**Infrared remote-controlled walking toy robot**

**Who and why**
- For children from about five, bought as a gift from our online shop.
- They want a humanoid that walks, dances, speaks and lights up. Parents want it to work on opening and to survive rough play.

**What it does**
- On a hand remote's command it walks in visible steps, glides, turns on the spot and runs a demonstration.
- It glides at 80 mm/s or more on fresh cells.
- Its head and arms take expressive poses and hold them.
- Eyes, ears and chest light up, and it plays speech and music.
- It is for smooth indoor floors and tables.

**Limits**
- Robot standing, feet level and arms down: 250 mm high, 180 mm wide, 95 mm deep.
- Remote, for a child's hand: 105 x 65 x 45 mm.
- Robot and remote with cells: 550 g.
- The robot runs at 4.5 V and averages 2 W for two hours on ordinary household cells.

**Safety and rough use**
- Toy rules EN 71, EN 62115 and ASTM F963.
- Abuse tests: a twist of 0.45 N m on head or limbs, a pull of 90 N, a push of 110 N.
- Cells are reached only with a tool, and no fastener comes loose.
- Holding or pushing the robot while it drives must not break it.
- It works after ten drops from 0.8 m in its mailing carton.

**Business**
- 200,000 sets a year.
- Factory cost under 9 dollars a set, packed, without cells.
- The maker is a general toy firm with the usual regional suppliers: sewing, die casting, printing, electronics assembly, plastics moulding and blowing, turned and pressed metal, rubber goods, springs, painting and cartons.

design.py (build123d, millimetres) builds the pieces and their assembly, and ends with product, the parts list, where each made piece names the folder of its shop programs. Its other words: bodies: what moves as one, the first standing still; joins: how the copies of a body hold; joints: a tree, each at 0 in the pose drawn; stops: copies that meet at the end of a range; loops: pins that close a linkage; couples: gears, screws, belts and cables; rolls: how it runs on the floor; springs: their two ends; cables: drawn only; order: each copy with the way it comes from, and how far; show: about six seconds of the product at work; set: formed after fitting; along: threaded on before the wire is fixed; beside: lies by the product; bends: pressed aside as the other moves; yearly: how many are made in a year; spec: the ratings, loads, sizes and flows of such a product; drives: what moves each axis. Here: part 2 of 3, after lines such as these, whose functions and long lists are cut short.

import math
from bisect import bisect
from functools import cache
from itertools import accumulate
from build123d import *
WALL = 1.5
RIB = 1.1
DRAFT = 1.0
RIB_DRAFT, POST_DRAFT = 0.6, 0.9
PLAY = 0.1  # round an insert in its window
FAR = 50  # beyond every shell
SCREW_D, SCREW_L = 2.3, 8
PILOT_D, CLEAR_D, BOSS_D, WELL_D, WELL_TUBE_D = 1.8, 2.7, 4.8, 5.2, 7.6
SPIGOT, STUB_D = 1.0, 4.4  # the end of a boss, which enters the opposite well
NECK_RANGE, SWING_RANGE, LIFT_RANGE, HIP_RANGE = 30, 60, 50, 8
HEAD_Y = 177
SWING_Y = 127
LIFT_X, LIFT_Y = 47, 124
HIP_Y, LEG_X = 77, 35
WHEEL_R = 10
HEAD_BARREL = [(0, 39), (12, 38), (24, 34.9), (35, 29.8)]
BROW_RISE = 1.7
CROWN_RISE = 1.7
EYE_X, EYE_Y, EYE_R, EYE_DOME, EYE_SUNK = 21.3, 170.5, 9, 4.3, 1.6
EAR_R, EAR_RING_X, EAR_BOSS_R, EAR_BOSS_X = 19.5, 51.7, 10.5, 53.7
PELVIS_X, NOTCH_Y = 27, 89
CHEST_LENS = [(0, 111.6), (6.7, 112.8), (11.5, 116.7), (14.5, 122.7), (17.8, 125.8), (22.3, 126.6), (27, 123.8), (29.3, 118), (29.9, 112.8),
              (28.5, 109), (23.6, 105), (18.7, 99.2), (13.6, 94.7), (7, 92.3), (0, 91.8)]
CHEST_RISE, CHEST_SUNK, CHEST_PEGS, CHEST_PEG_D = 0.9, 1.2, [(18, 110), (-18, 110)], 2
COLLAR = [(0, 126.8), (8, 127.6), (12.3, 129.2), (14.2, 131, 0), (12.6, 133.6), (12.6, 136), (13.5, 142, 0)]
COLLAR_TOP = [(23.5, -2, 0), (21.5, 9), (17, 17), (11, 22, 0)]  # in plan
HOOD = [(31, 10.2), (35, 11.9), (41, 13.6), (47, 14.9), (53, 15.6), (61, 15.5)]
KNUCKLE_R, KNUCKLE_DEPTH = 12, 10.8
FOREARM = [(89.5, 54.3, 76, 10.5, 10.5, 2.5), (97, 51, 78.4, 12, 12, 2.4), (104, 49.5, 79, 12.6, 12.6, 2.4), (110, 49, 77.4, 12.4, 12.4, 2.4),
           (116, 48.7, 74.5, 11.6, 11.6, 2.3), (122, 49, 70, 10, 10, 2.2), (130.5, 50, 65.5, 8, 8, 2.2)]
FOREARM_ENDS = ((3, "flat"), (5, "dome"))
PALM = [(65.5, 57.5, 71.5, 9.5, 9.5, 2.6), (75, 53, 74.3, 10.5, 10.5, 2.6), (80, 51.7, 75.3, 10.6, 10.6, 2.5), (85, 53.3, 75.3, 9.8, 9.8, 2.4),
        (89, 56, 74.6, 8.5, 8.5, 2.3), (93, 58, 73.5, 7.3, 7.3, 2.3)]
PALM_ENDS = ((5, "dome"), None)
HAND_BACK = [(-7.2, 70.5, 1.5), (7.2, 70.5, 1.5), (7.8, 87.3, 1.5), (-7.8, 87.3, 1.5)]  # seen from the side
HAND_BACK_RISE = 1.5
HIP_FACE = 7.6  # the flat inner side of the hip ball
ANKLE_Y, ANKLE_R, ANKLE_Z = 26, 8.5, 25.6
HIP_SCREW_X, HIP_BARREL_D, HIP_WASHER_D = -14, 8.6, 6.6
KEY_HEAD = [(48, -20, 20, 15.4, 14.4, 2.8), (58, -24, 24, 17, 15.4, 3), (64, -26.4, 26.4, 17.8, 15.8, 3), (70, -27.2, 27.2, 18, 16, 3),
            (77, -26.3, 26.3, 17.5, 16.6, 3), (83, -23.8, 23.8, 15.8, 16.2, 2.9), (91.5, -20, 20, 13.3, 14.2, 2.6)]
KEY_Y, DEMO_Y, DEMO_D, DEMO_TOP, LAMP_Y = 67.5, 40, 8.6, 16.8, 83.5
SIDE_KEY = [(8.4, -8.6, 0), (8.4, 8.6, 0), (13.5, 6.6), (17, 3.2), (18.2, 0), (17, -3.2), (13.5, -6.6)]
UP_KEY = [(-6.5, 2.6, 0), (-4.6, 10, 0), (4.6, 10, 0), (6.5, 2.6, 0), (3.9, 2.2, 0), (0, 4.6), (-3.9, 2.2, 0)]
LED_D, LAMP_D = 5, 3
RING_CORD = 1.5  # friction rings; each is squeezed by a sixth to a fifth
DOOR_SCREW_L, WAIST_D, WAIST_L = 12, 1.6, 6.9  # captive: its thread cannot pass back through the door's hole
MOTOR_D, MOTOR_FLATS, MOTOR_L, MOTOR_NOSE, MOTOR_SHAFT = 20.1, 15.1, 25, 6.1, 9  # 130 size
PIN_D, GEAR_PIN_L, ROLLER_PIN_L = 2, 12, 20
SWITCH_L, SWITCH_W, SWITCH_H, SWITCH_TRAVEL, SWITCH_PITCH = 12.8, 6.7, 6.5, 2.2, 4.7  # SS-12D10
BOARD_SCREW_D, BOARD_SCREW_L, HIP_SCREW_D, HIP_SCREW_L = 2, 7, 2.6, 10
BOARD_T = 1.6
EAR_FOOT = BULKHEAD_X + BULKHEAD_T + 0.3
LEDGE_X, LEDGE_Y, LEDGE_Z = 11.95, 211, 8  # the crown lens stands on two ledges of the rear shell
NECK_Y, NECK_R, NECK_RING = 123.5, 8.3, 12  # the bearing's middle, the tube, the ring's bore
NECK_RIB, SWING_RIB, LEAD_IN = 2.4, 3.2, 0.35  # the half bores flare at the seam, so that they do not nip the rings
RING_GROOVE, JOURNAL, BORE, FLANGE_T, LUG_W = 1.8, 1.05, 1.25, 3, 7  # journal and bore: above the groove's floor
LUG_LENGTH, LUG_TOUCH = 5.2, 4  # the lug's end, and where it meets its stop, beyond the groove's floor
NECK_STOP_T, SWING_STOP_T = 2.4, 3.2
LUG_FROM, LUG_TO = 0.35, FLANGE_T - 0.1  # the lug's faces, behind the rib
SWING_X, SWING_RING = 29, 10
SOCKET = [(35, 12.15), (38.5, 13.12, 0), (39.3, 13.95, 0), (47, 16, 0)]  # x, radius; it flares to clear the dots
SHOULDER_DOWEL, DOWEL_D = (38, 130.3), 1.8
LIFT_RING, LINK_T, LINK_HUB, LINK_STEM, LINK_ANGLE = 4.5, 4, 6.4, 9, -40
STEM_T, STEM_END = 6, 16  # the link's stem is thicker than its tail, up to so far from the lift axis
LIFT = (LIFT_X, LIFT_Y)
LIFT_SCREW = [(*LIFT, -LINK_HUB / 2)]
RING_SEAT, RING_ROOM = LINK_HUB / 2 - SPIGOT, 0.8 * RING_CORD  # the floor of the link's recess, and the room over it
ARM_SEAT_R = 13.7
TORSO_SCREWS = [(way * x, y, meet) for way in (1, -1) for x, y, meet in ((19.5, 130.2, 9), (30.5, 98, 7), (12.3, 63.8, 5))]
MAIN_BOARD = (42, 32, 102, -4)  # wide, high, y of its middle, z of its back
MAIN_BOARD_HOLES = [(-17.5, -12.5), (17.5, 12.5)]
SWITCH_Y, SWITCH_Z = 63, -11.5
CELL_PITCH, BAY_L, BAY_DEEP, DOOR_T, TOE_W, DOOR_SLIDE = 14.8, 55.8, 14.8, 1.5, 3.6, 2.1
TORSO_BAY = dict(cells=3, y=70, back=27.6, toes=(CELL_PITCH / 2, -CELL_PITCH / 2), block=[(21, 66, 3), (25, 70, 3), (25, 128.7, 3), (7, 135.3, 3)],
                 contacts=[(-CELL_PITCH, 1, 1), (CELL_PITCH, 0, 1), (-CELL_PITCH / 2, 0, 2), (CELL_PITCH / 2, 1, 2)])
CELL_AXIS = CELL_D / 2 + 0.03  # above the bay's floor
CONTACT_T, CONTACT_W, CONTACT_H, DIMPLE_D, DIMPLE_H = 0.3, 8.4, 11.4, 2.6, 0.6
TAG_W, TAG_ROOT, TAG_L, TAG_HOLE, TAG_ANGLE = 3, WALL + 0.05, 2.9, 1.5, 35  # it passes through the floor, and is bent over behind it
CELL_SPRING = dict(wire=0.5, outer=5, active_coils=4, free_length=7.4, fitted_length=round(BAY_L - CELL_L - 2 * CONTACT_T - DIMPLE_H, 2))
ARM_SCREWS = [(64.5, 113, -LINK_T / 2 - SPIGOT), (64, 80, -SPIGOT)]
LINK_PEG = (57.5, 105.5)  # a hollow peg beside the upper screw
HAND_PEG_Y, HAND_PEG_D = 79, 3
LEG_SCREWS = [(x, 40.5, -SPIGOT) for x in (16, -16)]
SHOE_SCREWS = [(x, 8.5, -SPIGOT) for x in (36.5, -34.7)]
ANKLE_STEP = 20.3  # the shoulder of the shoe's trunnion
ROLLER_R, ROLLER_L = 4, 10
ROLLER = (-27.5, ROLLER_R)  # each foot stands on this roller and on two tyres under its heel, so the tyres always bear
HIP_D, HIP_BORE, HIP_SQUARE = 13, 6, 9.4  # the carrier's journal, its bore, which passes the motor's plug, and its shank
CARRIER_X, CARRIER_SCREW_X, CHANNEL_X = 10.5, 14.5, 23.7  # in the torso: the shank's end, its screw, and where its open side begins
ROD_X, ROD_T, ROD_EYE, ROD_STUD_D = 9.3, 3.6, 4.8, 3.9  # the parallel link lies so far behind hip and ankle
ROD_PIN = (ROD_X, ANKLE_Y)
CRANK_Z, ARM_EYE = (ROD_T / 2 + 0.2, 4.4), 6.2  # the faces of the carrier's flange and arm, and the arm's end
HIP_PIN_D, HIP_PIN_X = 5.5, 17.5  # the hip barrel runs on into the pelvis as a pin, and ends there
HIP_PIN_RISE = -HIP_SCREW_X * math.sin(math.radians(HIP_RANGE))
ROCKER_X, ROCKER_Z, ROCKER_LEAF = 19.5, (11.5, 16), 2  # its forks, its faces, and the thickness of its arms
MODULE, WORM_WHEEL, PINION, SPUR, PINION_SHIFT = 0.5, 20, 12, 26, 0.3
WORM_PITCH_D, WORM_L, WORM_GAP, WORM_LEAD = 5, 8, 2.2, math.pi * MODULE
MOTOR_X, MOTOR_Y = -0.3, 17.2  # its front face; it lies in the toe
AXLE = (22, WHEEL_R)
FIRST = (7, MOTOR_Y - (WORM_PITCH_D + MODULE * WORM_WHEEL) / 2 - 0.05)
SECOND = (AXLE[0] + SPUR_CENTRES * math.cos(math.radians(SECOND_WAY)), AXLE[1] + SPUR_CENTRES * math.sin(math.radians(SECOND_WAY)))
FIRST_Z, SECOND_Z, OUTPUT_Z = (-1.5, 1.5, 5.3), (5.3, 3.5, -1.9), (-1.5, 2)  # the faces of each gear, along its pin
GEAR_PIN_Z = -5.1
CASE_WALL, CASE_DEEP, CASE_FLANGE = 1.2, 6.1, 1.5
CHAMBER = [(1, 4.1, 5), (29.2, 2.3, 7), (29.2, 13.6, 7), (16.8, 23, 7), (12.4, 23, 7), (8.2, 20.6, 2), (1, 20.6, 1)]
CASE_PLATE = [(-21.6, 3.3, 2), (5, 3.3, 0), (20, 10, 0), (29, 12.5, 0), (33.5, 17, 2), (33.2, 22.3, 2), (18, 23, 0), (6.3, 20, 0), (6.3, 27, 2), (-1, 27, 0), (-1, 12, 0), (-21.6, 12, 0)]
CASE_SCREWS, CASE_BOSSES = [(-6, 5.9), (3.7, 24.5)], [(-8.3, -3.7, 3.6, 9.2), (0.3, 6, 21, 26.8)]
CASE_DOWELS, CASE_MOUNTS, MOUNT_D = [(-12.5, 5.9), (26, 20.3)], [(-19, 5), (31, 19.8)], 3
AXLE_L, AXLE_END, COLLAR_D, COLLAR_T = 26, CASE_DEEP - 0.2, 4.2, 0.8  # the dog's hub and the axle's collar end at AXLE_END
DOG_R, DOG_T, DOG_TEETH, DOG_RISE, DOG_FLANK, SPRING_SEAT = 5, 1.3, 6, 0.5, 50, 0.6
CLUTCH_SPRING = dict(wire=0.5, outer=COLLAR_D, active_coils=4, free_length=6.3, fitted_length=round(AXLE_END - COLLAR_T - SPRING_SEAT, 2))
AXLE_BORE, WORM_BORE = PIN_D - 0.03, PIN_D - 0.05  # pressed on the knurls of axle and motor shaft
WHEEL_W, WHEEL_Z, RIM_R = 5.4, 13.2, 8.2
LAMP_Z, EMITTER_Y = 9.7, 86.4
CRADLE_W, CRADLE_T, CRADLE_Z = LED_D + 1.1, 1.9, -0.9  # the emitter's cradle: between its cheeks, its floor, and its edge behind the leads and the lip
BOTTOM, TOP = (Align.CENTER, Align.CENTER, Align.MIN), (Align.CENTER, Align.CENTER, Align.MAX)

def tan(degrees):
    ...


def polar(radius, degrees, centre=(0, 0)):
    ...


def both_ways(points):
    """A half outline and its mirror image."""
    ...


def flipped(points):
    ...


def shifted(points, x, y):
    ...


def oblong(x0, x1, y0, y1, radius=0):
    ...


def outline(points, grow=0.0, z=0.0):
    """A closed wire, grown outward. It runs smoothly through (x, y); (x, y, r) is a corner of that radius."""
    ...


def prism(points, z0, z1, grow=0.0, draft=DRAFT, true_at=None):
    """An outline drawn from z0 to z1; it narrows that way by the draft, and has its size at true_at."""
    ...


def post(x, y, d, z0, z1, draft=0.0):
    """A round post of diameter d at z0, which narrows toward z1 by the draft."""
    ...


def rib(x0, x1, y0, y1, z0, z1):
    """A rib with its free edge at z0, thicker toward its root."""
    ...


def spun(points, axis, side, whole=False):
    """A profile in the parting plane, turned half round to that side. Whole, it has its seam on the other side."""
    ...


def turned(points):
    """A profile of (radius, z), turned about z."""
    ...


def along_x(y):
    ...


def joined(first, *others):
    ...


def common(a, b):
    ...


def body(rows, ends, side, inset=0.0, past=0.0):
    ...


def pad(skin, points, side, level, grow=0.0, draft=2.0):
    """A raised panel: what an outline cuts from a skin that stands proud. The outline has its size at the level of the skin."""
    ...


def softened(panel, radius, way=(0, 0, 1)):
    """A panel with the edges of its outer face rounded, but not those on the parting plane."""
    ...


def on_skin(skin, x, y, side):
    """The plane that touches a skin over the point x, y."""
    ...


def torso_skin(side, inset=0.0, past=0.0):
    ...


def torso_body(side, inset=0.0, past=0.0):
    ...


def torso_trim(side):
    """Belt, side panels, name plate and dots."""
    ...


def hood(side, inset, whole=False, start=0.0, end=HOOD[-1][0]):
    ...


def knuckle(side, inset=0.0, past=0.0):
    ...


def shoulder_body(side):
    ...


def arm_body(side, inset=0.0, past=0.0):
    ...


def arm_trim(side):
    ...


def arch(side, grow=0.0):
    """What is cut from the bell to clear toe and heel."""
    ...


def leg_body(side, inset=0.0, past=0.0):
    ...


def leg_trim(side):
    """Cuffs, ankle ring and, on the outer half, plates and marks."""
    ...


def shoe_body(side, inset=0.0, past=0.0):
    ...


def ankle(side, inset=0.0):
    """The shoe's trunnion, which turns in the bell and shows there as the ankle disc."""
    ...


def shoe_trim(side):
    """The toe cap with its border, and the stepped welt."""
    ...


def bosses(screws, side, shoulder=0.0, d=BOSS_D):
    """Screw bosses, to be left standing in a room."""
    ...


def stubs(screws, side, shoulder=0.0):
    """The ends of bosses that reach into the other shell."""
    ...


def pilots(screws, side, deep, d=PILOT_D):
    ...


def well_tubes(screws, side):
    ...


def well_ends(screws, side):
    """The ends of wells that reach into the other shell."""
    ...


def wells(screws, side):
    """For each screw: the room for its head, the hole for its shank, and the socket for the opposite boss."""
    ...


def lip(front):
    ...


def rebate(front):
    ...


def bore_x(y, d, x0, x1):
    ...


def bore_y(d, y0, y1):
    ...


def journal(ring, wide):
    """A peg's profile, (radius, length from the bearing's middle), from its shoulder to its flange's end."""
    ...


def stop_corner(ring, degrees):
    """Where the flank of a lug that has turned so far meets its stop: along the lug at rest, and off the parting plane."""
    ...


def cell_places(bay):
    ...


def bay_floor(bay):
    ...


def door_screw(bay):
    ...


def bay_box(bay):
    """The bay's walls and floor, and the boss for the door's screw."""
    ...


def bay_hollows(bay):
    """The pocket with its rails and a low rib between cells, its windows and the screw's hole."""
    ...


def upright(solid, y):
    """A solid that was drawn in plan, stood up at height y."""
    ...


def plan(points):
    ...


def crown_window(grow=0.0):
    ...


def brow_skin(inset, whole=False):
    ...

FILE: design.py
def crown_skin(inset):
    """The crown's back is arched more than the head."""
    top = HEAD_Y + HEAD_BARREL[0][1] + BROW_RISE + CROWN_RISE - inset
    return spun([(-13, HEAD_Y, 0), (-13, top - 2.8, 0), (0, top), (13, top - 2.8, 0), (13, HEAD_Y, 0)], along_x(HEAD_Y), 1, True).rotate(along_x(HEAD_Y), -90)


def brow_all_round(inset):
    return brow_skin(inset, True).rotate(along_x(HEAD_Y), -90)


@cache
def make_crown_lens():
    with BuildPart() as lens:
        add([softened(common(crown_skin(0), crown_window(-PLAY)), 0.9, (0, 1, 0)), common(brow_all_round(WALL + 0.03), crown_window(1.2))])
        add(brow_all_round(WALL + 1.2), mode=Mode.SUBTRACT)
        add(common(crown_skin(WALL), crown_window(-1.6)), mode=Mode.SUBTRACT)
        feet = [oblong(way * (LEDGE_X - 2.65), way * (LEDGE_X - 1.45), -LEDGE_Z, LEDGE_Z) for way in (1, -1)]
        add([upright(prism(foot, 0, 3.3, draft=-RIB_DRAFT), LEDGE_Y + 0.03).rotate(along_x(LEDGE_Y), RIB_DRAFT) for foot in feet])
    return lens.part


@cache
def make_eye_lens():
    with BuildPart() as lens:
        with BuildSketch(Plane.XZ):
            with BuildLine():
                Polyline((EYE_R - 1.5, 1), (EYE_R - 1.45, 0), (EYE_R, 0), (EYE_R - 0.05, 1.5))
                TangentArc((0, EYE_DOME), (EYE_R - 0.05, 1.5), tangent=(1, 0))
                Line((0, EYE_DOME), (0, EYE_DOME - 1.4))
                TangentArc((0, EYE_DOME - 1.4), (EYE_R - 1.5, 1), tangent=(1, 0))
            make_face()
        revolve(axis=Axis.Z)
        with Locations((0, 0, 1.55)), PolarLocations(EYE_R - 2.6, 18, 10):  # the beaded rim that shows through
            Cone(0.5, 0.85, 1.3)
    return lens.part


@cache
def make_ear_lens():
    ring, boss = EAR_RING_X - EAR_FOOT, EAR_BOSS_X - EAR_FOOT
    with BuildPart() as lens:
        add(turned([(0, boss), (EAR_BOSS_R, boss - 0.4, 0.8), (EAR_BOSS_R + 0.3, ring - 0.7), (EAR_R - 5.5, ring - 0.7), (EAR_R - 5, ring, 0.5), (EAR_R - 0.15, ring, 1), (EAR_R, 1.1), (EAR_R + 2, 1.1),
                    (EAR_R + 2, 0), (EAR_R - 1.4, 0), (EAR_R - 1.55, ring - 1.5), (EAR_R - 4.2, ring - 1.5), (EAR_R - 4.7, ring - 2.1), (EAR_BOSS_R - 1.1, ring - 2.1), (EAR_BOSS_R - 1.3, boss - 1.6), (0, boss - 1.6)]))
        with PolarLocations(EAR_R + 1.6, 2):
            Box(2, RIB + 0.25, 4, mode=Mode.SUBTRACT)
        with Locations((0, 0, ring - 1.6)), PolarLocations(EAR_R - 2.9, 36, 5):  # beads and dots that scatter the light
            Cone(0.5, 0.95, 1)
        with Locations((0, 0, boss - 1.65)), Locations(*(polar(r, 360 * (k + 0.5) / n) for r, n in ((2.6, 6), (5, 12), (7.5, 18)) for k in range(n))):
            Cone(0.35, 0.75, 0.8)
    return lens.part


# ---------------------------------------------------------------- Torso

def chest_window(grow=0.0):
    return prism(both_ways(CHEST_LENS), 10, 38, grow, true_at=28)


def chest_skin(inset, whole=False):
    return torso_skin(1, inset, 1.5 * whole)


def chest_recess(grow=0.0):
    """The lens lies in it. Grown, it is the wall round the recess, with straight sides."""
    sides = prism(both_ways([(*point, 0) for point in CHEST_LENS]), 10, 38, grow + 0.1, true_at=28) if grow else chest_window()
    return sides.cut(chest_skin(CHEST_SUNK + grow, True))


def chest_holes(grow=0.0):
    """For the lamp's light and the lens's pegs."""
    return [prism(oblong(-9, 9, MAIN_BOARD[2] - 5, MAIN_BOARD[2] + 5, 4), 32, 24, grow), *(post(x, y, CHEST_PEG_D + 0.25 + 2 * grow, 19, 30) for x, y in CHEST_PEGS)]


def collar_window(grow=0.0):
    top = upright(prism(plan(both_ways(COLLAR_TOP)), 0, 8 + grow, grow, draft=0), 134.2)
    return joined(prism(both_ways(COLLAR), -2.5, 34, grow, true_at=24), top)


def neck_hole(grow=0.0):
    return bore_y(2 * (NECK_R + 0.2 + grow), 133, 141)


def sockets(grow=0.0):
    """The openings in which the shoulders turn."""
    rows = [(x, SWING_Y + r + grow, *corner) for x, r, *corner in SOCKET]
    start = SWING_X + SWING_RIB / 2 + 0.15
    profile = [(start, SWING_Y, 0), (start + 0.1, SWING_Y + HOOD[0][1] + 0.35 + grow, 0), *rows, (rows[-1][0] - 0.5, SWING_Y, 0)]
    return [spun(points, along_x(SWING_Y), 1, True).rotate(along_x(SWING_Y), 60) for points in (profile, flipped(profile))]


def hip_holes(side, grow=0.0):
    """Behind the seam, the seats of the carriers' shanks. In front they run on as windows, whose edges stop the hip pins."""
    half, deep, draft = (HIP_PIN_RISE + HIP_PIN_D / 2 + 0.01, HIP_PIN_D / 2 + 0.3 - HIP_SCREW_X, 0.5) if side > 0 else (HIP_SQUARE / 2 + 0.05, HIP_SQUARE / 2, 0)
    return [prism(oblong(way * (CHANNEL_X + 0.1), way * (PELVIS_X + 1), HIP_Y - half, HIP_Y + half), -2 * side, (deep + grow) * side, grow, draft, -HIP_SCREW_X) for way in (1, -1)]


def torso_ribs(side):
    """Bearing ribs for neck and shoulders, the stops that their lugs meet and, in front, the doubled walls round the hip pins."""
    half, root = NECK_RIB / 2, FAR * side
    along, off = stop_corner(NECK_RING, NECK_RANGE)
    ribs = [rib(-13.2, 13.2, NECK_Y - half + 0.05, NECK_Y + half - 0.05, 0, root), rib(along - NECK_STOP_T, along, NECK_Y - half - LUG_TO - 0.3, NECK_Y, off * side, root)]
    if side > 0:  # webs under the neck's rib; behind, the battery bay backs it
        ribs += [rib(way * (12.3 + less), way * (12.3 + RIB - less), NECK_Y - deep, NECK_Y, start, root) for way in (1, -1) for deep, start, less in ((9, 6, 0), (15, 16, 0.02))]
        ribs += [rib(way * (PELVIS_X - 2.7), way * (PELVIS_X - 1), HIP_Y - 8, HIP_Y + 8, 0, root) for way in (1, -1)]
    half, (along, off) = SWING_RIB / 2, stop_corner(SWING_RING, SWING_RANGE)
    for way in (1, -1):
        ribs += [rib(way * (SWING_X - half + 0.05), way * (SWING_X + half - 0.05), SWING_Y - 11.5, 142, 0, root),
                 rib(way * (SWING_X - half - LUG_TO - (0.3 if side > 0 else 1.9)), way * SWING_X, SWING_Y - along, SWING_Y - along + SWING_STOP_T, off * side, root)]
    return ribs


def torso_hollows(side):
    """What both torso shells give up at their seam."""
    bores = [bore_x(SWING_Y, SWING_RING + 2 * BORE, way * (SWING_X - 2), way * (SWING_X + 2.4)) for way in (1, -1)]
    return [*bores, *sockets(), *hip_holes(side), neck_hole(), bore_y(NECK_RING + 2 * BORE, NECK_Y - 1.6, NECK_Y + 2)]


def bearing_mouths(side):
    swing, neck_r = SWING_RING / 2 + BORE, NECK_RING / 2 + BORE
    mouths = [*(oblong(way * (SWING_X - 1.7), way * (SWING_X + 1.7), SWING_Y - swing, SWING_Y + swing) for way in (1, -1)), oblong(-neck_r, neck_r, NECK_Y - 1.7, NECK_Y + 1.7)]
    return [prism(mouth, -0.2 * side, 1.8 * side, LEAD_IN, 22, 0) for mouth in mouths]


def switch_prop():
    """A tee of the front shell that reaches over the seam, and backs the power switch."""
    edge, end = SWITCH_Y - SWITCH_W / 2, SWITCH_Z + SWITCH_H + 0.1
    parts = rib(-4.5, 4.5, edge + 0.2, edge + 0.2 + RIB, end, 25), rib(-RIB / 2, RIB / 2, edge - 2.5, edge + 0.8, 0.2, 25)
    return [common(torso_skin(1, WALL - 0.5, 7), part) for part in parts]


@cache
def make_torso_front():
    pivot = [(0, HIP_Y, ROCKER_Z[1] + 0.2)]  # takes the end of the rocker's post
    with BuildPart() as shell:
        add([torso_body(1), *torso_trim(1), lip(torso_body)])
        add(torso_body(1, WALL, 1.5).cut(chest_recess(WALL)).cut(*torso_ribs(1), *bosses(TORSO_SCREWS, 1), *bosses(pivot, 1, d=STUB_D + 2.3)), mode=Mode.SUBTRACT)
        add(switch_prop())
        add([chest_recess(), collar_window()], mode=Mode.SUBTRACT)
        add(chest_holes(), mode=Mode.SUBTRACT)
        add([*torso_hollows(1), *pilots(TORSO_SCREWS, 1, 11), *pilots(pivot, 1, 11, STUB_D)], mode=Mode.SUBTRACT)
        add(bearing_mouths(1), mode=Mode.SUBTRACT)
    return shell.part


def carrier_seats(floor):
    """For each hip carrier a screw boss and a notched rib, and between them the post on which the rocker turns."""
    half, seats = HIP_SQUARE / 2, []
    for way in (1, -1):
        notch = prism(oblong(way * CARRIER_X, way * (CARRIER_X + 3), HIP_Y - half - 0.05, HIP_Y + half + 0.05), -half, 1, draft=0)
        seats += [post(way * CARRIER_SCREW_X, HIP_Y, BOSS_D, -half, floor, -POST_DRAFT), rib(way * (CARRIER_X + 0.6), way * (CARRIER_X + 2.1), HIP_Y - 6.8, HIP_Y + 6.8, 0, floor).cut(notch)]
    return [*seats, post(0, HIP_Y, STUB_D + 1.2, ROCKER_Z[0] - 0.1, floor, -RIB_DRAFT), post(0, HIP_Y, STUB_D - 0.1, ROCKER_Z[1] + 3, ROCKER_Z[0] - 1, -RIB_DRAFT)]


def post_hollow(grow=0.0):
    """The rocker's post is cored out from the battery bay."""
    return post(0, HIP_Y, 3.6 + 2 * grow, bay_floor(TORSO_BAY) - 0.5, ROCKER_Z[0] - 7.5 + grow, RIB_DRAFT)


def main_board_holes():
    return [(x, MAIN_BOARD[2] + y) for x, y in MAIN_BOARD_HOLES]


def switch_recess(grow=0.0):
    return prism(oblong(-5.9, 5.9, SWITCH_Y - 2.9, SWITCH_Y + 2.9, 1), SWITCH_Z - 1.4 + grow, -30, grow, -DRAFT)


@cache
def make_torso_rear():
    floor, board = bay_floor(TORSO_BAY) + WALL, MAIN_BOARD[3]
    pocket = oblong(-SWITCH_L / 2 - 0.05, SWITCH_L / 2 + 0.05, SWITCH_Y - SWITCH_W / 2 - 0.05, SWITCH_Y + SWITCH_W / 2 + 0.05)
    middle = TORSO_BAY["y"] + BAY_L / 2
    webs = [rib(x - 2.6, x + 2.6, y, y + math.copysign(5.5 if y < middle else 4, middle - y), floor - 0.3, -FAR) for x, y, _ in TORSO_SCREWS if abs(x) < 1.5 * CELL_PITCH]  # tie the wells to the bay
    half = TORSO_BAY["cells"] * CELL_PITCH / 2
    webs.append(rib(-half, half, TORSO_BAY["block"][0][1], TORSO_BAY["y"] - 0.8, floor - 0.3, -FAR))  # joins the bay's lower end to the outer wall
    with BuildPart() as shell:
        add([torso_body(-1), *torso_trim(-1)])
        add(torso_body(-1, WALL, 1.5).cut(*torso_ribs(-1), *well_tubes(TORSO_SCREWS, -1), *webs, prism(pocket, SWITCH_Z + 3, -30, RIB, -RIB_DRAFT)), mode=Mode.SUBTRACT)
        add([*bay_box(TORSO_BAY), *carrier_seats(floor - 0.5), *well_ends(TORSO_SCREWS, -1), *(post(x, y, BOSS_D, board, floor - 0.5, -POST_DRAFT) for x, y in main_board_holes())])
        add(rebate(torso_body), mode=Mode.SUBTRACT)
        add([*torso_hollows(-1), *wells(TORSO_SCREWS, -1), *bay_hollows(TORSO_BAY), *pilots([(x, y, -board) for x, y in main_board_holes()], -1, 7)], mode=Mode.SUBTRACT)
        add([*bearing_mouths(-1), *pilots([(way * CARRIER_SCREW_X, HIP_Y, HIP_SQUARE / 2) for way in (1, -1)], -1, 6.8)], mode=Mode.SUBTRACT)
        add([post(0, HIP_Y, 2.7, ROCKER_Z[1] + 4, ROCKER_Z[0] - 6, RIB_DRAFT), post_hollow()], mode=Mode.SUBTRACT)
        add([switch_recess(), prism(pocket, SWITCH_Z, SWITCH_Z + 4, draft=0), prism(oblong(-3.5, 3.5, SWITCH_Y - 2.3, SWITCH_Y + 2.3), SWITCH_Z + 1, SWITCH_Z - 2, draft=0)], mode=Mode.SUBTRACT)
    return shell.part


@cache
def make_chest_lens():
    rim, inside = outline(both_ways(CHEST_LENS), -2.9), chest_skin(1.4 - CHEST_RISE, True)
    with BuildPart() as lens:
        add(softened(common(chest_skin(-CHEST_RISE), chest_window(-PLAY)), 0.9).cut(chest_skin(CHEST_SUNK - 0.05, True)))
        add(common(inside, chest_window(-1.5)), mode=Mode.SUBTRACT)
        add([post(x, y, CHEST_PEG_D, z - 3.4, z + 0.6) for x, y in CHEST_PEGS for z in [on_skin(inside, x, y, 1).origin.Z]])
        add([Solid.make_cone(0.4, 1.2, 0.8, on_skin(inside, at.X, at.Y, 1).offset(-0.5)) for at in rim.positions([k / 54 for k in range(54)])])  # the beaded rim that shows through
    return lens.part


@cache
def make_collar():
    with BuildPart() as collar:
        add([common(chest_skin(0.25), collar_window(-PLAY)), common(chest_skin(WALL + 0.05, True), prism(both_ways(COLLAR), 12, 34, 1.3, true_at=24))])
        add(chest_skin(WALL + 1.1, True), mode=Mode.SUBTRACT)
        add([neck_hole(), prism(oblong(-30, 30, 120, 145), -3, 0.1, draft=0)], mode=Mode.SUBTRACT)
    return collar.part


def door(bay):
    """A battery door: its toes hook under the bay's lower end, a screw holds the top, and ribs keep it in place."""
    half, y0, y1, back = bay["cells"] * CELL_PITCH / 2, bay["y"], bay["y"] + BAY_L, -bay["back"]
    screw, top = door_screw(bay)[1], back + WALL + 1.5
    with BuildPart() as lid:
        add(prism(both_ways([(half + 1.6, y0 - 1.4, 2), (half + 1.6, y1 + 1.6, 2), (5.5, y1 + 1.6, 1), (3.8, screw + 3.8, 3)]), back, back - DOOR_T, draft=2))
        add(post(0, screw, WELL_TUBE_D - 0.4, back - 1, back - DOOR_T - 1.9, 2))  # guards the screw's head
        add([post(0, screw, WELL_D - 0.3, back - DOOR_T, back - 5), post(0, screw, WAIST_D + 0.3, back + 1, back - 3)], mode=Mode.SUBTRACT)
        for x in bay["toes"]:
            left, right = x - TOE_W / 2, x + TOE_W / 2
            add(prism(oblong(left - 0.5, right + 0.5, y0 - 3, y0 + 0.3), back + 1, back - 3, draft=0), mode=Mode.SUBTRACT)
            add([prism(oblong(left, right, y0 + 0.3, y0 + 2), back - 0.5, top, draft=0), prism(oblong(left, right, y0 - 1.9, y0 + 1), back + WALL + 0.2, top, draft=0)])
            add(prism(oblong(x - 0.65, x + 0.65, y0 + 1, y0 + 10), back - 0.5, top - 0.2))  # gusset
        add([prism(oblong(way * (half - 1.1), way * (half - 0.05), y0 + 8, y1 - 8), back - 0.5, back + 1.8) for way in (1, -1)])
    return lid.part


@cache
def make_battery_door():
    return door(TORSO_BAY)


def contact(cells, angle=TAG_ANGLE):
    """A plate with a dimple and a tag for each cell, x across and y up from the bay's floor. A dimple meets the plus pole, or centres the spring."""
    places, bend = cell_places({"cells": cells}), (-TAG_ROOT, -CONTACT_T)
    arc = lambda r, share: polar(r, 90 + angle * share, bend)
    with BuildPart() as plate:
        with BuildSketch():
            with Locations((0, CONTACT_H / 2)):
                RectangleRounded(CONTACT_W + (cells - 1) * CELL_PITCH, CONTACT_H, 0.6)
            with Locations(*((x, 0) for x in places)):
                Rectangle(TAG_W, TAG_ROOT, align=(Align.CENTER, Align.MAX))
        extrude(amount=CONTACT_T)
        for level, mode in ((CONTACT_T, Mode.ADD), (0, Mode.SUBTRACT)):
            with Locations(*((x, CELL_AXIS, level) for x in places)):
                Cone(DIMPLE_D / 2 + DIMPLE_H, DIMPLE_D / 2, DIMPLE_H, align=BOTTOM, mode=mode)
        for x in places:
            if angle:
                revolve(Plane.XZ.offset(TAG_ROOT) * Pos(x, CONTACT_T / 2) * Face.make_rect(TAG_W, CONTACT_T), Axis((0, *bend), (1, 0, 0)), angle)
            with Locations(Location((x, *arc(CONTACT_T, 1)), (angle, 0, 0))):
                long = TAG_L - 1.5 * CONTACT_T * math.radians(angle)
                Box(TAG_W, long, CONTACT_T, align=(Align.CENTER, Align.MAX, Align.MIN))
                with Locations((0, TAG_HOLE - long)):
                    Cylinder(TAG_HOLE / 2, 1, mode=Mode.SUBTRACT)
    return plate.part


def coil(spring):
    """A compression spring as fitted."""
    with BuildPart() as tube:
        Cylinder(spring["outer"] / 2, spring["fitted_length"], align=BOTTOM)
        Cylinder(spring["outer"] / 2 - spring["wire"], spring["fitted_length"], align=BOTTOM, mode=Mode.SUBTRACT)
    return tube.part


@cache
def make_cell_spring():
    return coil(CELL_SPRING)


@cache
def make_end_contact():
    return contact(1)


@cache
def make_bridge_contact():
    return contact(2)


def holed_board(points, screws, lamp):
    with BuildPart() as board:
        add(prism(points, 0, BOARD_T, draft=0))
        with Locations(*screws):
            Cylinder(CLEAR_D / 2, 3 * BOARD_T, mode=Mode.SUBTRACT)
        with Locations(lamp), GridLocations(2.54, 0, 2, 1):
            Cylinder(0.45, 3 * BOARD_T, mode=Mode.SUBTRACT)
    return board.part


MAIN_BOARD_EDGE = oblong(-MAIN_BOARD[0] / 2, MAIN_BOARD[0] / 2, -MAIN_BOARD[1] / 2, MAIN_BOARD[1] / 2, 1.5)


@cache
def make_main_board():
    return holed_board(MAIN_BOARD_EDGE, MAIN_BOARD_HOLES, (0, 0))


# ---------------------------------------------------------------- Shoulders and arms

def mirrored(part, plane):
    with BuildPart() as other:
        add(part)
        mirror(about=plane, mode=Mode.REPLACE)
    return other.part


def shoulder_peg(side):
    """Half of the peg that turns in the torso, with its journal, flange and stop lug."""
    points = [(HOOD[0][0] + 1, SWING_Y, 0), (HOOD[0][0] + 1, SWING_Y + SWING_RING / 2 + JOURNAL, 0), *((SWING_X + long, SWING_Y + r, 0) for r, long in journal(SWING_RING, SWING_RIB)[1:])]
    behind = SWING_X - SWING_RIB / 2
    return [spun(points, along_x(SWING_Y), side), prism(oblong(behind - LUG_TO, behind - LUG_FROM, SWING_Y - SWING_RING / 2 - LUG_LENGTH, SWING_Y - SWING_RING / 2), 0, LUG_W / 2 * side, draft=0)]


def shoulder_room(side, inset=WALL):
    """The room in the drum and under the hood, the hood's open mouth, and the peg's bore."""
    drum = KNUCKLE_R - inset - 2.6
    under = [(HOOD[0][0] + inset + 0.3, 122.3 + inset, 0), (39, 121.5 + inset), (46, 119.3 + inset), (*polar(drum, -36, LIFT), 0), polar(drum, 10, LIFT), polar(drum + 1.2, 55, LIFT),
             (*polar(drum + 2.4, 95, LIFT), 0), (46, 146, 0), (HOOD[0][0] + inset + 0.3, 146, 0)]
    rim = KNUCKLE_R - 0.15 - (WALL - inset)
    mouth = [(*polar(rim, 14, LIFT), 0), polar(rim, 45, LIFT), (*polar(rim, 80, LIFT), 0), (49.5, 146, 0), (64, 146, 0), (64, 127, 0)]
    return [knuckle(side, inset, 1), hood(side, 1.9 + inset, True, inset + 0.5, LIFT_X), bore_x(SWING_Y, SWING_RING - 6 + WALL - inset, SWING_X - 6, SWING_X + 6),
            *(pad(hood(side, inset + 0.2, True), points, side, 3, draft=1.5) for points in (under, mouth))]


def link_window(side, grow=0.0):
    """The link's stem swings in this slot, and stops at its ends."""
    edge = lambda r, angle, way: (*polar(LINK_STEM / 2 + 0.02, angle + 90 * way, polar(r, angle, LIFT)), 0)
    points = [edge(6, LINK_ANGLE, -1), edge(15, LINK_ANGLE, -1), (*polar(18, LINK_ANGLE + LIFT_RANGE / 2, LIFT), 0), edge(15, LINK_ANGLE + LIFT_RANGE, 1), edge(6, LINK_ANGLE + LIFT_RANGE, 1)]
    return prism(points, -side, (STEM_T / 2 + 0.3 + grow) * side, grow, draft=0)


def slot_pads(side):
    """They thicken the drum's wall at both ends of the slot, which is cut through them."""
    corners = ((8.5, 25), (11, 20), (11, 40), (11, 60), (8.5, 60))  # radius, and angle from the stem's middle
    return [prism([(*polar(r, angle + way * off, LIFT), 0) for r, off in corners], 0, FAR * side, draft=-RIB_DRAFT)
            for angle, way in ((LINK_ANGLE, -1), (LINK_ANGLE + LIFT_RANGE, 1))]


@cache
def make_left_shoulder_front():
    seat = RING_SEAT + RING_ROOM
    with BuildPart() as shell:
        add([shoulder_body(1), *shoulder_peg(1)])
        add(joined(*shoulder_room(1)).cut(*bosses(LIFT_SCREW, 1, seat, LIFT_RING + 2 * RING_CORD - 0.3), *bosses([(*SHOULDER_DOWEL, 0)], 1, d=DOWEL_D + 0.8), *slot_pads(1)), mode=Mode.SUBTRACT)
        add([*stubs(LIFT_SCREW, 1, seat), post(*SHOULDER_DOWEL, DOWEL_D, 0.5, -2.5, 2)])
        add([link_window(1), *pilots(LIFT_SCREW, 1, 15)], mode=Mode.SUBTRACT)
    return shell.part


@cache
def make_left_shoulder_rear():
    with BuildPart() as shell:
        add([shoulder_body(-1), *shoulder_peg(-1)])
        add(joined(*shoulder_room(-1)).cut(*well_tubes(LIFT_SCREW, -1), *bosses([(*SHOULDER_DOWEL, 0)], -1, d=DOWEL_D + 2.2), *slot_pads(-1)), mode=Mode.SUBTRACT)
        add([link_window(-1), *wells(LIFT_SCREW, -1), *pilots([(*SHOULDER_DOWEL, 0)], -1, 7, DOWEL_D)], mode=Mode.SUBTRACT)
    return shell.part


def make_right_shoulder_front():
    return mirrored(make_left_shoulder_front(), Plane.YZ)


def make_right_shoulder_rear():
    return mirrored(make_left_shoulder_rear(), Plane.YZ)


@cache
def make_shoulder_link():
    """An eye on the lift axis, a stem, a shield that closes the top of the arm, and a tail that the arm clamps. It is the same on both faces."""
    (x, y, _), (peg_x, peg_y) = ARM_SCREWS[0], LINK_PEG
    flank = lambda r, way: (*polar(LINK_STEM / 2, LINK_ANGLE + 90 * way, polar(r, LINK_ANGLE, LIFT)), 0)
    plate = [flank(0, -1), flank(14.5, -1), (peg_x - 4.8, peg_y - 3.6, 3), (peg_x + 3, peg_y - 4.8, 3), (x + 5.6, y - 1.5, 3), (x + 1.5, y + 5, 3), flank(14.5, 1), flank(0, 1)]
    arc = lambda r, angles: [(*polar(r, angles[0], LIFT), 0), *(polar(r, a, LIFT) for a in angles[1:-1]), (*polar(r, angles[-1], LIFT), 0)]
    angles = (-70, -50, -30, -10, 10)
    shield = arc(KNUCKLE_R + 0.35, angles) + arc(ARM_SEAT_R - 0.15, angles[::-1])
    with BuildPart() as link:
        add([prism(plate, 0, LINK_T / 2, draft=0), prism([flank(0, -1), flank(STEM_END, -1), flank(STEM_END, 1), flank(0, 1)], 0, STEM_T / 2, draft=0), post(*LIFT, 10.8, 0, LINK_HUB / 2, DRAFT), common(body(FOREARM, FOREARM_ENDS, 1, 0.5, 1), prism(shield, 0, 14, 0.1, POST_DRAFT))])
        add([post(*LIFT, LIFT_RING + 2 * RING_CORD + 0.9, RING_SEAT, LINK_HUB), post(*LIFT, STUB_D + 0.3, -1, LINK_HUB), post(x, y, STUB_D + 0.3, -1, LINK_T), post(peg_x, peg_y, STUB_D + 0.3, -1, LINK_T)], mode=Mode.SUBTRACT)
        mirror(about=Plane.XY)
    return link.part


def arm_seat(side, grow=0.0):
    """The hollow in the arm's top that clears the shoulder."""
    return post(*LIFT, 2 * (ARM_SEAT_R + grow), -side, 20 * side, -DRAFT)


def hand_peg_hole(grow=0.0):
    return bore_x(HAND_PEG_Y, HAND_PEG_D + 0.1 + 2 * grow, 72, 78)

@cache
def make_left_arm_front():
    upper, lower = [ARM_SCREWS[0], (*LINK_PEG, -LINK_T / 2)], ARM_SCREWS[1:]
    with BuildPart() as shell:
        add([arm_body(1), *arm_trim(1)])
        add(arm_body(1, WALL, 1).cut(*bosses(upper, 1, LINK_T / 2), *bosses(lower, 1)), mode=Mode.SUBTRACT)
        add([*stubs(upper, 1, LINK_T / 2), *stubs(lower, 1)])
        add([arm_seat(1), hand_peg_hole(), *pilots(upper, 1, 11.5), *pilots(lower, 1, 9.5)], mode=Mode.SUBTRACT)
    return shell.part


@cache
def make_left_arm_rear():
    with BuildPart() as shell:
        add([arm_body(-1), *arm_trim(-1)])
        add(arm_body(-1, WALL, 1).cut(*well_tubes(ARM_SCREWS, -1)), mode=Mode.SUBTRACT)
        add([arm_seat(-1), hand_peg_hole(), *wells(ARM_SCREWS, -1)], mode=Mode.SUBTRACT)
    return shell.part


def make_right_arm_front():
    return mirrored(make_left_arm_front(), Plane.YZ)


def make_right_arm_rear():
    return mirrored(make_left_arm_rear(), Plane.YZ)


def whole_palm(inset):
    return joined(*(body(PALM, PALM_ENDS, side, inset) for side in (1, -1)))


@cache
def make_hand_back():
    with BuildPart() as plate:
        add(common(whole_palm(-HAND_BACK_RISE), Rot(0, 90, 0) * prism(HAND_BACK, 65, 80, draft=3, true_at=72)))
        fillet([edge for edge in plate.edges() if edge.bounding_box().min.X > 66 and (abs((edge @ 0.5).Z) > 0.01)], 0.8)
        add(whole_palm(-0.03), mode=Mode.SUBTRACT)
        add(bore_x(HAND_PEG_Y, HAND_PEG_D, 72.8, 75.9))
    return plate.part


# ---------------------------------------------------------------- Legs and shoes

def ankle_hole(side, grow=0.0):
    return post(0, ANKLE_Y, 2 * (ANKLE_R + grow) + 0.65, 15 * side, ANKLE_Z * side, 1.2)


def ankle_boss(side):
    """Inside the bell, the face against which the trunnion's shoulder runs."""
    return post(0, ANKLE_Y, 2 * ANKLE_R + 3.6, (ANKLE_STEP + 0.2) * side, FAR * side, -POST_DRAFT)


def hip_bush():
    """The leg's bearing on the carrier. It reaches over the seam, and is cut back where the parallel link lies against it."""
    rest = -ROD_T / 2 - 0.2
    bush = post(0, HIP_Y, HIP_D + 2.8, CRANK_Z[0] - 0.15, 0.5 - HIP_FACE, -RIB_DRAFT).cut(prism(oblong(4.6, 12, HIP_Y - 9, HIP_Y + 9), rest, 5, draft=-DRAFT))
    return [bush, rib(HIP_D / 2 + 0.5, ROD_X + 1, HIP_Y - RIB / 2, HIP_Y + RIB / 2, rest, 0.5 - HIP_FACE)]


def hip_scoop(grow=0.0):
    return post(HIP_SCREW_X, HIP_Y, HIP_BARREL_D - 0.4 + 2 * grow, 2 - grow, 20, -3)


@cache
def make_left_leg_outer():
    with BuildPart() as shell:
        add([leg_body(1), *leg_trim(1), post(HIP_SCREW_X, HIP_Y, HIP_BARREL_D + 0.6, 0, 2.5, 2)])
        add(leg_body(1, WALL, 1).cut(*bosses(LEG_SCREWS, 1), ankle_boss(1), post(HIP_SCREW_X, HIP_Y, HIP_BARREL_D + 2.4, -2, 20, -3)), mode=Mode.SUBTRACT)
        add(stubs(LEG_SCREWS, 1))
        add([arch(1), ankle_hole(1), hip_scoop(), post(HIP_SCREW_X, HIP_Y, HIP_SCREW_D + 0.4, -1, 3), *pilots(LEG_SCREWS, 1, 13)], mode=Mode.SUBTRACT)
    return shell.part


@cache
def make_left_leg_inner():
    tip = HIP_PIN_X - LEG_X
    with BuildPart() as shell:
        add([leg_body(-1), *leg_trim(-1), post(HIP_SCREW_X, HIP_Y, HIP_BARREL_D, 0, 0.15 - HIP_FACE, DRAFT), post(HIP_SCREW_X, HIP_Y, HIP_PIN_D, 0.3 - HIP_FACE, tip, RIB_DRAFT)])
        add(leg_body(-1, WALL, 1).cut(*well_tubes(LEG_SCREWS, -1), ankle_boss(-1), post(HIP_SCREW_X, HIP_Y, BOSS_D + 0.8, 2, -10, -DRAFT)), mode=Mode.SUBTRACT)
        add(hip_bush())
        add([arch(-1), ankle_hole(-1), post(0, HIP_Y, HIP_D + 0.17, CRANK_Z[0], -10, RIB_DRAFT), post(HIP_SCREW_X, HIP_Y, 0.85 * HIP_SCREW_D, 1, tip + 1.2, RIB_DRAFT), *wells(LEG_SCREWS, -1)], mode=Mode.SUBTRACT)
    return shell.part


def make_right_leg_outer():
    return mirrored(make_left_leg_outer(), Plane.XY)


def make_right_leg_inner():
    return mirrored(make_left_leg_inner(), Plane.XY)


@cache
def make_hip_carrier():
    """A hollow journal for the leg, with an arm for the parallel link. Its square shank lies in the pelvis wall, and is screwed down through its open side."""
    r, half, (seat, face) = HIP_D / 2, HIP_SQUARE / 2, CRANK_Z
    wall, mouth, end = PELVIS_X + 0.1 - LEG_X, CHANNEL_X - LEG_X, CARRIER_X - LEG_X
    with BuildPart() as carrier:
        with BuildSketch(Plane.XZ):
            Polygon((0, end), (r - 0.6, end), (r - 0.15, end + 0.45), (r - 0.15, wall), (r - 0.1, wall + 0.3), (r, seat), (r + 1.3, seat), (r + 1.3, face), (0, face), align=None)
        revolve(axis=Axis.Z)
        with BuildSketch(Plane.XY.offset(wall)):
            Circle(r + 1)
            Rectangle(HIP_SQUARE, HIP_SQUARE, mode=Mode.SUBTRACT)
        extrude(amount=end - wall, mode=Mode.SUBTRACT)
        with BuildSketch(Plane.XY.offset(seat)):
            Polygon((0, -r), (ROD_X + 1, -ARM_EYE / 2 + 0.2), (ROD_X + 1, ARM_EYE / 2 - 0.2), (0, r), align=None)
            with Locations((ROD_X, 0)):
                Circle(ARM_EYE / 2)
        extrude(amount=face - seat)
        with BuildSketch(Plane.XY.offset(mouth)):  # the channel, open to the front
            floor, rim = HIP_BORE / 2, HIP_BORE / 2 + 2 * r * tan(RIB_DRAFT)
            Polygon((floor, -floor), (floor, floor), (-r, rim), (-r, -rim), align=None)
        extrude(amount=end - mouth, mode=Mode.SUBTRACT)
        add([post(0, 0, HIP_BORE - 0.1, mouth, face + 1, -RIB_DRAFT), post(ROD_X, 0, ROD_STUD_D + 0.1, seat - 1, face + 1)], mode=Mode.SUBTRACT)
        add(Rot(0, 90, 0) * post(LEG_X - CARRIER_SCREW_X, 0, CLEAR_D, 0, r), mode=Mode.SUBTRACT)
    return carrier.part


@cache
def make_parallel_link():
    """As long as the leg. Its eye turns on a pin in the gear case, and its stud in the carrier's arm."""
    long, half = HIP_Y - ANKLE_Y, ROD_T / 2
    with BuildPart() as link:
        add([prism(oblong(-half, half, 0, long), 0, half), post(0, 0, ROD_EYE, 0, half, DRAFT), post(0, long, ROD_EYE + 0.2, 0, half, DRAFT)])
        add(prism(oblong(-0.6, 0.6, ROD_EYE, long - ROD_EYE, 0.5), half / 2, ROD_T, draft=-3), mode=Mode.SUBTRACT)
        mirror(about=Plane.XY)
        add(post(0, long, ROD_STUD_D, half, CRANK_Z[1], RIB_DRAFT))
        chamfer(link.edges().group_by(Axis.Z)[-1], 0.3)
        add([post(0, 0, PIN_D + 0.08, -ROD_T, ROD_T), post(0, long, 1.6, -ROD_T, CRANK_Z[1] - 1.5, DRAFT)], mode=Mode.SUBTRACT)
    return link.part


@cache
def make_rocker():
    """A see-saw with a fork on each hip pin. If both legs are forced the same way, its thin arms give until the pins meet their stops."""
    nose, (z0, z1) = 1.6, ROCKER_Z
    jaw, back = HIP_PIN_D / 2 - 0.02 + nose, HIP_PIN_X - 0.9
    with BuildPart() as rocker:
        with BuildSketch(Plane.XY.offset(z0)) as shape:
            Rectangle(2 * back, ROCKER_LEAF)
            Circle(STUB_D / 2 + 1.6)
            with GridLocations(2 * back - 1.8, 0, 2, 1):
                Rectangle(1.8, 2 * jaw)
            with GridLocations(ROCKER_X + back - 1.8, 2 * jaw, 2, 2):
                Rectangle(ROCKER_X - back + 1.8, 1.8)
            with GridLocations(2 * ROCKER_X, 2 * jaw, 2, 2):
                Circle(nose)
            fillet([corner for corner in shape.vertices() if abs(abs(corner.Y) - ROCKER_LEAF / 2) < 0.01], 1)
        extrude(amount=z1 - z0, taper=0.5)
        Cylinder(STUB_D / 2 + 0.08, FAR, mode=Mode.SUBTRACT)
    return rocker.part


def shoe_openings(side, grow=0.0):
    """For the parallel link and the leads above, and for the gear case, the wheels and the roller below."""
    (x, y), case = ROLLER, CASE_DEEP + CASE_WALL
    windows = [(oblong(ROD_X - 3.4, ROD_X + 3.4, 29, 40), ROD_T / 2 + 0.5), (oblong(-14, -10.5, 29, 40), 1.8), (oblong(AXLE[0] - 8.3, AXLE[0] + 8.3, -1, 6), WHEEL_Z + 0.4),
               (oblong(FIRST[0] - 4.5, AXLE[0], -1, 5), case + 0.3), (oblong(x - ROLLER_R - 0.7, x + ROLLER_R + 0.7, -1, y + 0.2), ROLLER_L / 2 + 0.3)]
    return [prism(points, -side, (deep + grow) * side, grow) for points, deep in windows]


def shoe_half(side):
    """The inner half, side -1, takes the screws' heads."""
    seats = [*((x, y, MOUNT_D + 0.15, CASE_FLANGE + 0.05, 11) for x, y in CASE_MOUNTS), (*ROLLER, PIN_D + 0.35, ROLLER_L / 2 + 0.4, ROLLER_PIN_L / 2 + 0.2)]
    with BuildPart() as shell:
        add([shoe_body(side), ankle(side), *shoe_trim(side)])
        fixings = bosses(SHOE_SCREWS, side) if side > 0 else well_tubes(SHOE_SCREWS, side)
        add(joined(shoe_body(side, WALL, 1), ankle(side, WALL)).cut(*fixings, *(post(x, y, d + 1.9, z * side, 25 * side, -POST_DRAFT) for x, y, d, z, _ in seats)), mode=Mode.SUBTRACT)
        if side > 0:
            add(stubs(SHOE_SCREWS, side))
        add([*shoe_openings(side), *(post(x, y, d, 0.5 * side, deep * side, POST_DRAFT) for x, y, d, _, deep in seats),
             *(pilots(SHOE_SCREWS, side, 10) if side > 0 else wells(SHOE_SCREWS, side))], mode=Mode.SUBTRACT)
    return shell.part


@cache
def make_left_shoe_outer():
    return shoe_half(1)


@cache
def make_left_shoe_inner():
    return shoe_half(-1)


def make_right_shoe_outer():
    return mirrored(make_left_shoe_outer(), Plane.XY)


def make_right_shoe_inner():
    return mirrored(make_left_shoe_inner(), Plane.XY)


@cache
def make_roller():
    with BuildPart() as roller:
        Cylinder(ROLLER_R, ROLLER_L)
        fillet(roller.edges().filter_by(GeomType.CIRCLE), 1)
        Cone(PIN_D / 2 + 0.17, PIN_D / 2 + 0.05, ROLLER_L, mode=Mode.SUBTRACT)
    return roller.part


# ---------------------------------------------------------------- The drive in each foot

def case_body(side, inset=0.0):
    """The gear chamber and the motor's cradle; with inset CASE_WALL, their rooms."""
    out, past, half = CASE_WALL - inset, -side * (inset > 0), MOTOR_FLATS / 2 + 0.12
    cradle = prism(oblong(MOTOR_X - MOTOR_L - 0.2, MOTOR_X + 0.15, MOTOR_Y - half, MOTOR_Y + half), past, 15 * side, out, RIB_DRAFT, 0)
    return [prism(CHAMBER, past, (CASE_DEEP + out) * side, out, RIB_DRAFT, 0), common(cradle, bore_x(MOTOR_Y, MOTOR_D + 0.2 + 2 * out, -40, 10).rotate(along_x(MOTOR_Y), -90 * side))]


def case_hollows(side, grow=0.0):
    """The seat of the motor's nose, and the window for its terminals."""
    end = MOTOR_X - MOTOR_L
    return [bore_x(MOTOR_Y, MOTOR_NOSE + 0.1 + 2 * grow, MOTOR_X - 1, MOTOR_X + 2), prism(oblong(end - 3, end + 1, MOTOR_Y - 3.4, MOTOR_Y + 3.4), -side, (7.6 + grow) * side, grow)]


def pin_ends(side):
    """The floors of the holes for the pins of the gears and of the parallel link."""
    return [(at, z + GEAR_PIN_L + 0.1 if side > 0 else z - 0.1) for at, z in ((FIRST, GEAR_PIN_Z), (SECOND, GEAR_PIN_Z), (ROD_PIN, -GEAR_PIN_L / 2))]


def rod_cheek(side, z0, z1, grow=0.0, draft=DRAFT):
    """One of the two cheeks between which the parallel link turns."""
    x, y = ROD_PIN
    return prism(oblong(x - 2.5, x + 2.5, y - 5.5, y + 2.6, 1.8), z0 * side, z1 * side, grow, draft, (ROD_T / 2 + 0.15) * side)


def case_half(side):
    deep = CASE_DEEP * side
    collars = [(at, (max(faces) + 0.15) if side > 0 else (min(faces) - 0.15)) for at, faces in ((FIRST, FIRST_Z), (SECOND, SECOND_Z))]  # they set the gears' end play
    with BuildPart() as case:
        add([*case_body(side), prism(CASE_PLATE, 0, CASE_FLANGE * side), *(post(x, y, MOUNT_D, side, 4.5 * side, RIB_DRAFT) for x, y in CASE_MOUNTS), rod_cheek(side, ROD_T / 2 + 0.15, CASE_DEEP + 1)])
        add([post(*at, 4.4, deep + 0.5 * side, z + 0.9 * side, 2) for at, z in pin_ends(side) if abs(z) > CASE_DEEP + 0.4])
        add(case_body(side, CASE_WALL), mode=Mode.SUBTRACT)
        add([post(*at, 3.9, z, deep + 0.5 * side, -POST_DRAFT) for at, z in collars])
        if side > 0:
            add([*(prism(oblong(*boss, 1), 0.5, SCREW_L - 1) for boss in CASE_BOSSES), *(post(x, y, DOWEL_D, 0.5, -CASE_FLANGE + 0.1) for x, y in CASE_DOWELS)])
            add(pilots([(x, y, 0) for x, y in CASE_SCREWS], 1, SCREW_L), mode=Mode.SUBTRACT)
        else:
            add([*(post(x, y, CLEAR_D, 1, -2) for x, y in CASE_SCREWS), *(post(x, y, DOWEL_D + 0.1, 1, -2) for x, y in CASE_DOWELS)], mode=Mode.SUBTRACT)
        add([*case_hollows(side), post(*AXLE, PIN_D + 0.15, 0, 15 * side), *(post(*at, PIN_D + 0.05, 0, z) for at, z in pin_ends(side))], mode=Mode.SUBTRACT)
    return case.part


@cache
def make_gear_case():
    return case_half(1)


@cache
def make_gear_case_cover():
    return case_half(-1)


def gear_outline(teeth, shift=0.0, backlash=0.06):
    """Involute teeth of 20 degrees; the first points along x."""
    pitch, angle = MODULE * teeth / 2, math.radians(20)
    base, tip, root = pitch * math.cos(angle), pitch + MODULE * (1 + shift), pitch - MODULE * (1.25 - shift)
    roll = lambda r: math.tan(a := math.acos(min(base / r, 1))) - a
    half = lambda r: math.degrees((MODULE * (math.pi / 2 + 2 * shift * math.tan(angle)) - backlash) / (2 * pitch) + roll(pitch) - roll(r))
    start, edges = max(base, root), []
    radii = [start + (tip - start) * f for f in (0, 0.4, 1)]
    for k in range(teeth):
        at = 360 * k / teeth
        for way in (-1, 1):
            edges.append(Edge.make_three_point_arc(*(polar(r, at + way * half(r)) for r in radii)))
            if root < start:
                edges.append(Edge.make_line(polar(root, at + way * half(start)), polar(start, at + way * half(start))))
        edges.append(Edge.make_line(polar(tip, at - half(tip)), polar(tip, at + half(tip))))
        edges.append(Edge.make_line(polar(root, at + half(start)), polar(root, at + 360 / teeth - half(start))))
    return Face(Wire(edges))


def compound_gear(wheel, faces):
    with BuildPart() as gear:
        extrude(Pos(0, 0, faces[0]) * wheel, faces[1] - faces[0], dir=(0, 0, 1))
        extrude(Pos(0, 0, faces[1]) * gear_outline(PINION, PINION_SHIFT), faces[2] - faces[1], dir=(0, 0, 1))
        Cylinder(PIN_D / 2 + 0.06, 30, mode=Mode.SUBTRACT)
    return gear.part


@cache
def make_worm_wheel():
    return compound_gear(gear_outline(WORM_WHEEL), FIRST_Z)


@cache
def make_middle_gear():
    return compound_gear(gear_outline(SPUR, -PINION_SHIFT), SECOND_Z)


def ridges(play=0.0):
    """The clutch's teeth: radial ridges with sloping flanks, on the face between dog and output gear."""
    crest, rise = 0.25 + play, DOG_RISE + 4 * play
    foot = crest + (DOG_RISE + 0.2) / tan(DOG_FLANK)
    flank = Plane.YZ.offset(DOG_R - 2.1 - 4 * play) * Face(Wire.make_polygon([(-foot, -0.2), (foot, -0.2), (crest - (rise - DOG_RISE) / tan(DOG_FLANK), rise), (-crest + (rise - DOG_RISE) / tan(DOG_FLANK), rise)]))
    return [Location((0, 0, OUTPUT_Z[0]), 360 * k / DOG_TEETH) * Solid.extrude(flank, (1.9 + 8 * play, 0, 0)) for k in range(DOG_TEETH)]


@cache
def make_output_gear():
    """It is free on the axle, and drives it through the dog."""
    with BuildPart() as gear:
        extrude(Pos(0, 0, OUTPUT_Z[0]) * gear_outline(SPUR, -PINION_SHIFT), OUTPUT_Z[1] - OUTPUT_Z[0], dir=(0, 0, 1))
        add([*ridges(0.02), post(0, 0, COLLAR_D + 0.3, SPRING_SEAT, OUTPUT_Z[1] + 1, -DRAFT)], mode=Mode.SUBTRACT)
        Cylinder(PIN_D / 2 + 0.06, 30, mode=Mode.SUBTRACT)
    return gear.part


@cache
def make_clutch_dog():
    face = OUTPUT_Z[0]
    with BuildPart() as dog:
        add([post(0, 0, 2 * DOG_R, face, face - DOG_T, DRAFT), post(0, 0, COLLAR_D + 0.2, face - 1, -AXLE_END, DRAFT), *ridges()])
        Cylinder(AXLE_BORE / 2, 30, mode=Mode.SUBTRACT)
    return dog.part


@cache
def make_clutch_spring():
    return coil(CLUTCH_SPRING)


@cache
def make_worm():
    """One start, right-handed. At z = 0 its groove faces +x."""
    pitch = WORM_PITCH_D / 2
    root, over = pitch - 1.25 * MODULE, pitch + MODULE + 0.1
    half = lambda r: WORM_LEAD / 4 + 0.02 + (r - pitch) * tan(20)
    with BuildPart() as turn:
        with BuildLine() as path:
            Helix(WORM_LEAD, WORM_LEAD, pitch)
        with BuildSketch(Plane.XZ):
            Polygon((root, -half(root)), (over, -half(over)), (over, half(over)), (root, half(root)), align=None)
        sweep(path=path.line, is_frenet=True)
    with BuildPart() as worm:
        Cylinder(pitch + MODULE, WORM_L, rotation=(0, 0, 45), align=(Align.CENTER, Align.CENTER, Align.MIN))
        for k in range(-1, math.ceil(WORM_L / WORM_LEAD) + 1):
            add(Pos(0, 0, k * WORM_LEAD) * turn.part, mode=Mode.SUBTRACT)
        Cylinder(WORM_BORE / 2, 30, mode=Mode.SUBTRACT)
    return worm.part


@cache
def make_axle():
    # its knurls are rolled on, and drawn plain
    with BuildPart() as axle:
        Cylinder(PIN_D / 2, AXLE_L)
        chamfer(axle.edges().filter_by(GeomType.CIRCLE), 0.3)
        with Locations((0, 0, AXLE_END)):  # the seat of the clutch's spring
            Cylinder(COLLAR_D / 2, COLLAR_T, align=TOP)
    return axle.part


@cache
def make_wheel():
    """Its flange keeps the tyre off the shoe."""
    with BuildPart() as wheel:
        with BuildSketch(Plane.XZ):
            Polygon((AXLE_BORE / 2, 0), (RIM_R + 0.8, 0), (RIM_R + 0.8, 1), (RIM_R, 1), (RIM_R - 0.06, WHEEL_W - 0.7), (RIM_R - 0.4, WHEEL_W - 0.3), (RIM_R - 1.3, WHEEL_W - 0.3), (RIM_R - 1.45, 1.4),
                    (2.5, 1.4), (2.35, WHEEL_W + 0.2), (AXLE_BORE / 2 + 0.3, WHEEL_W + 0.2), (AXLE_BORE / 2, WHEEL_W - 0.1), align=None)
        revolve(axis=Axis.Z)
    return wheel.part


@cache
def make_tyre():
    with BuildPart() as tyre:
        with Locations((0, 0, 1)):
            Cylinder(WHEEL_R, WHEEL_W - 1.5, align=(Align.CENTER, Align.CENTER, Align.MIN))
        fillet(tyre.edges().filter_by(GeomType.CIRCLE), 0.7)
        Cylinder(RIM_R - 0.25, 30, mode=Mode.SUBTRACT)  # stretched on the rim
    return tyre.part


# ---------------------------------------------------------------- Remote

def key_outlines():
    return [shifted(points, 0, KEY_Y) for points in (SIDE_KEY, flipped(SIDE_KEY), UP_KEY, plan(UP_KEY))]


def key_windows(grow=0.0, z0=10.0, z1=22.0, draft=RIB_DRAFT):
    return [*(prism(points, z0, z1, grow + 0.2, draft) for points in key_outlines()), post(0, DEMO_Y, DEMO_D + 0.4 + 2 * grow, z0, z1, draft)]


def emitter_hole(grow=0.0):
    return bore_y(LED_D + 0.1 + 2 * grow, 88, 94)


def emitter_cradle():
    """A floor under the emitter's flange, hung from the top wall on two cheeks. It takes a push on the emitter."""
    half, seat, top = CRADLE_W / 2, EMITTER_Y - 0.03, KEY_HEAD[-1][0]
    return prism(both_ways([(half + WALL, seat - CRADLE_T, 1.5), (half + WALL, top, 0), (half, top, 0), (half, seat, 0.25)]), CRADLE_Z, -KEY_HEAD[-1][4] - WALL, draft=-RIB_DRAFT)
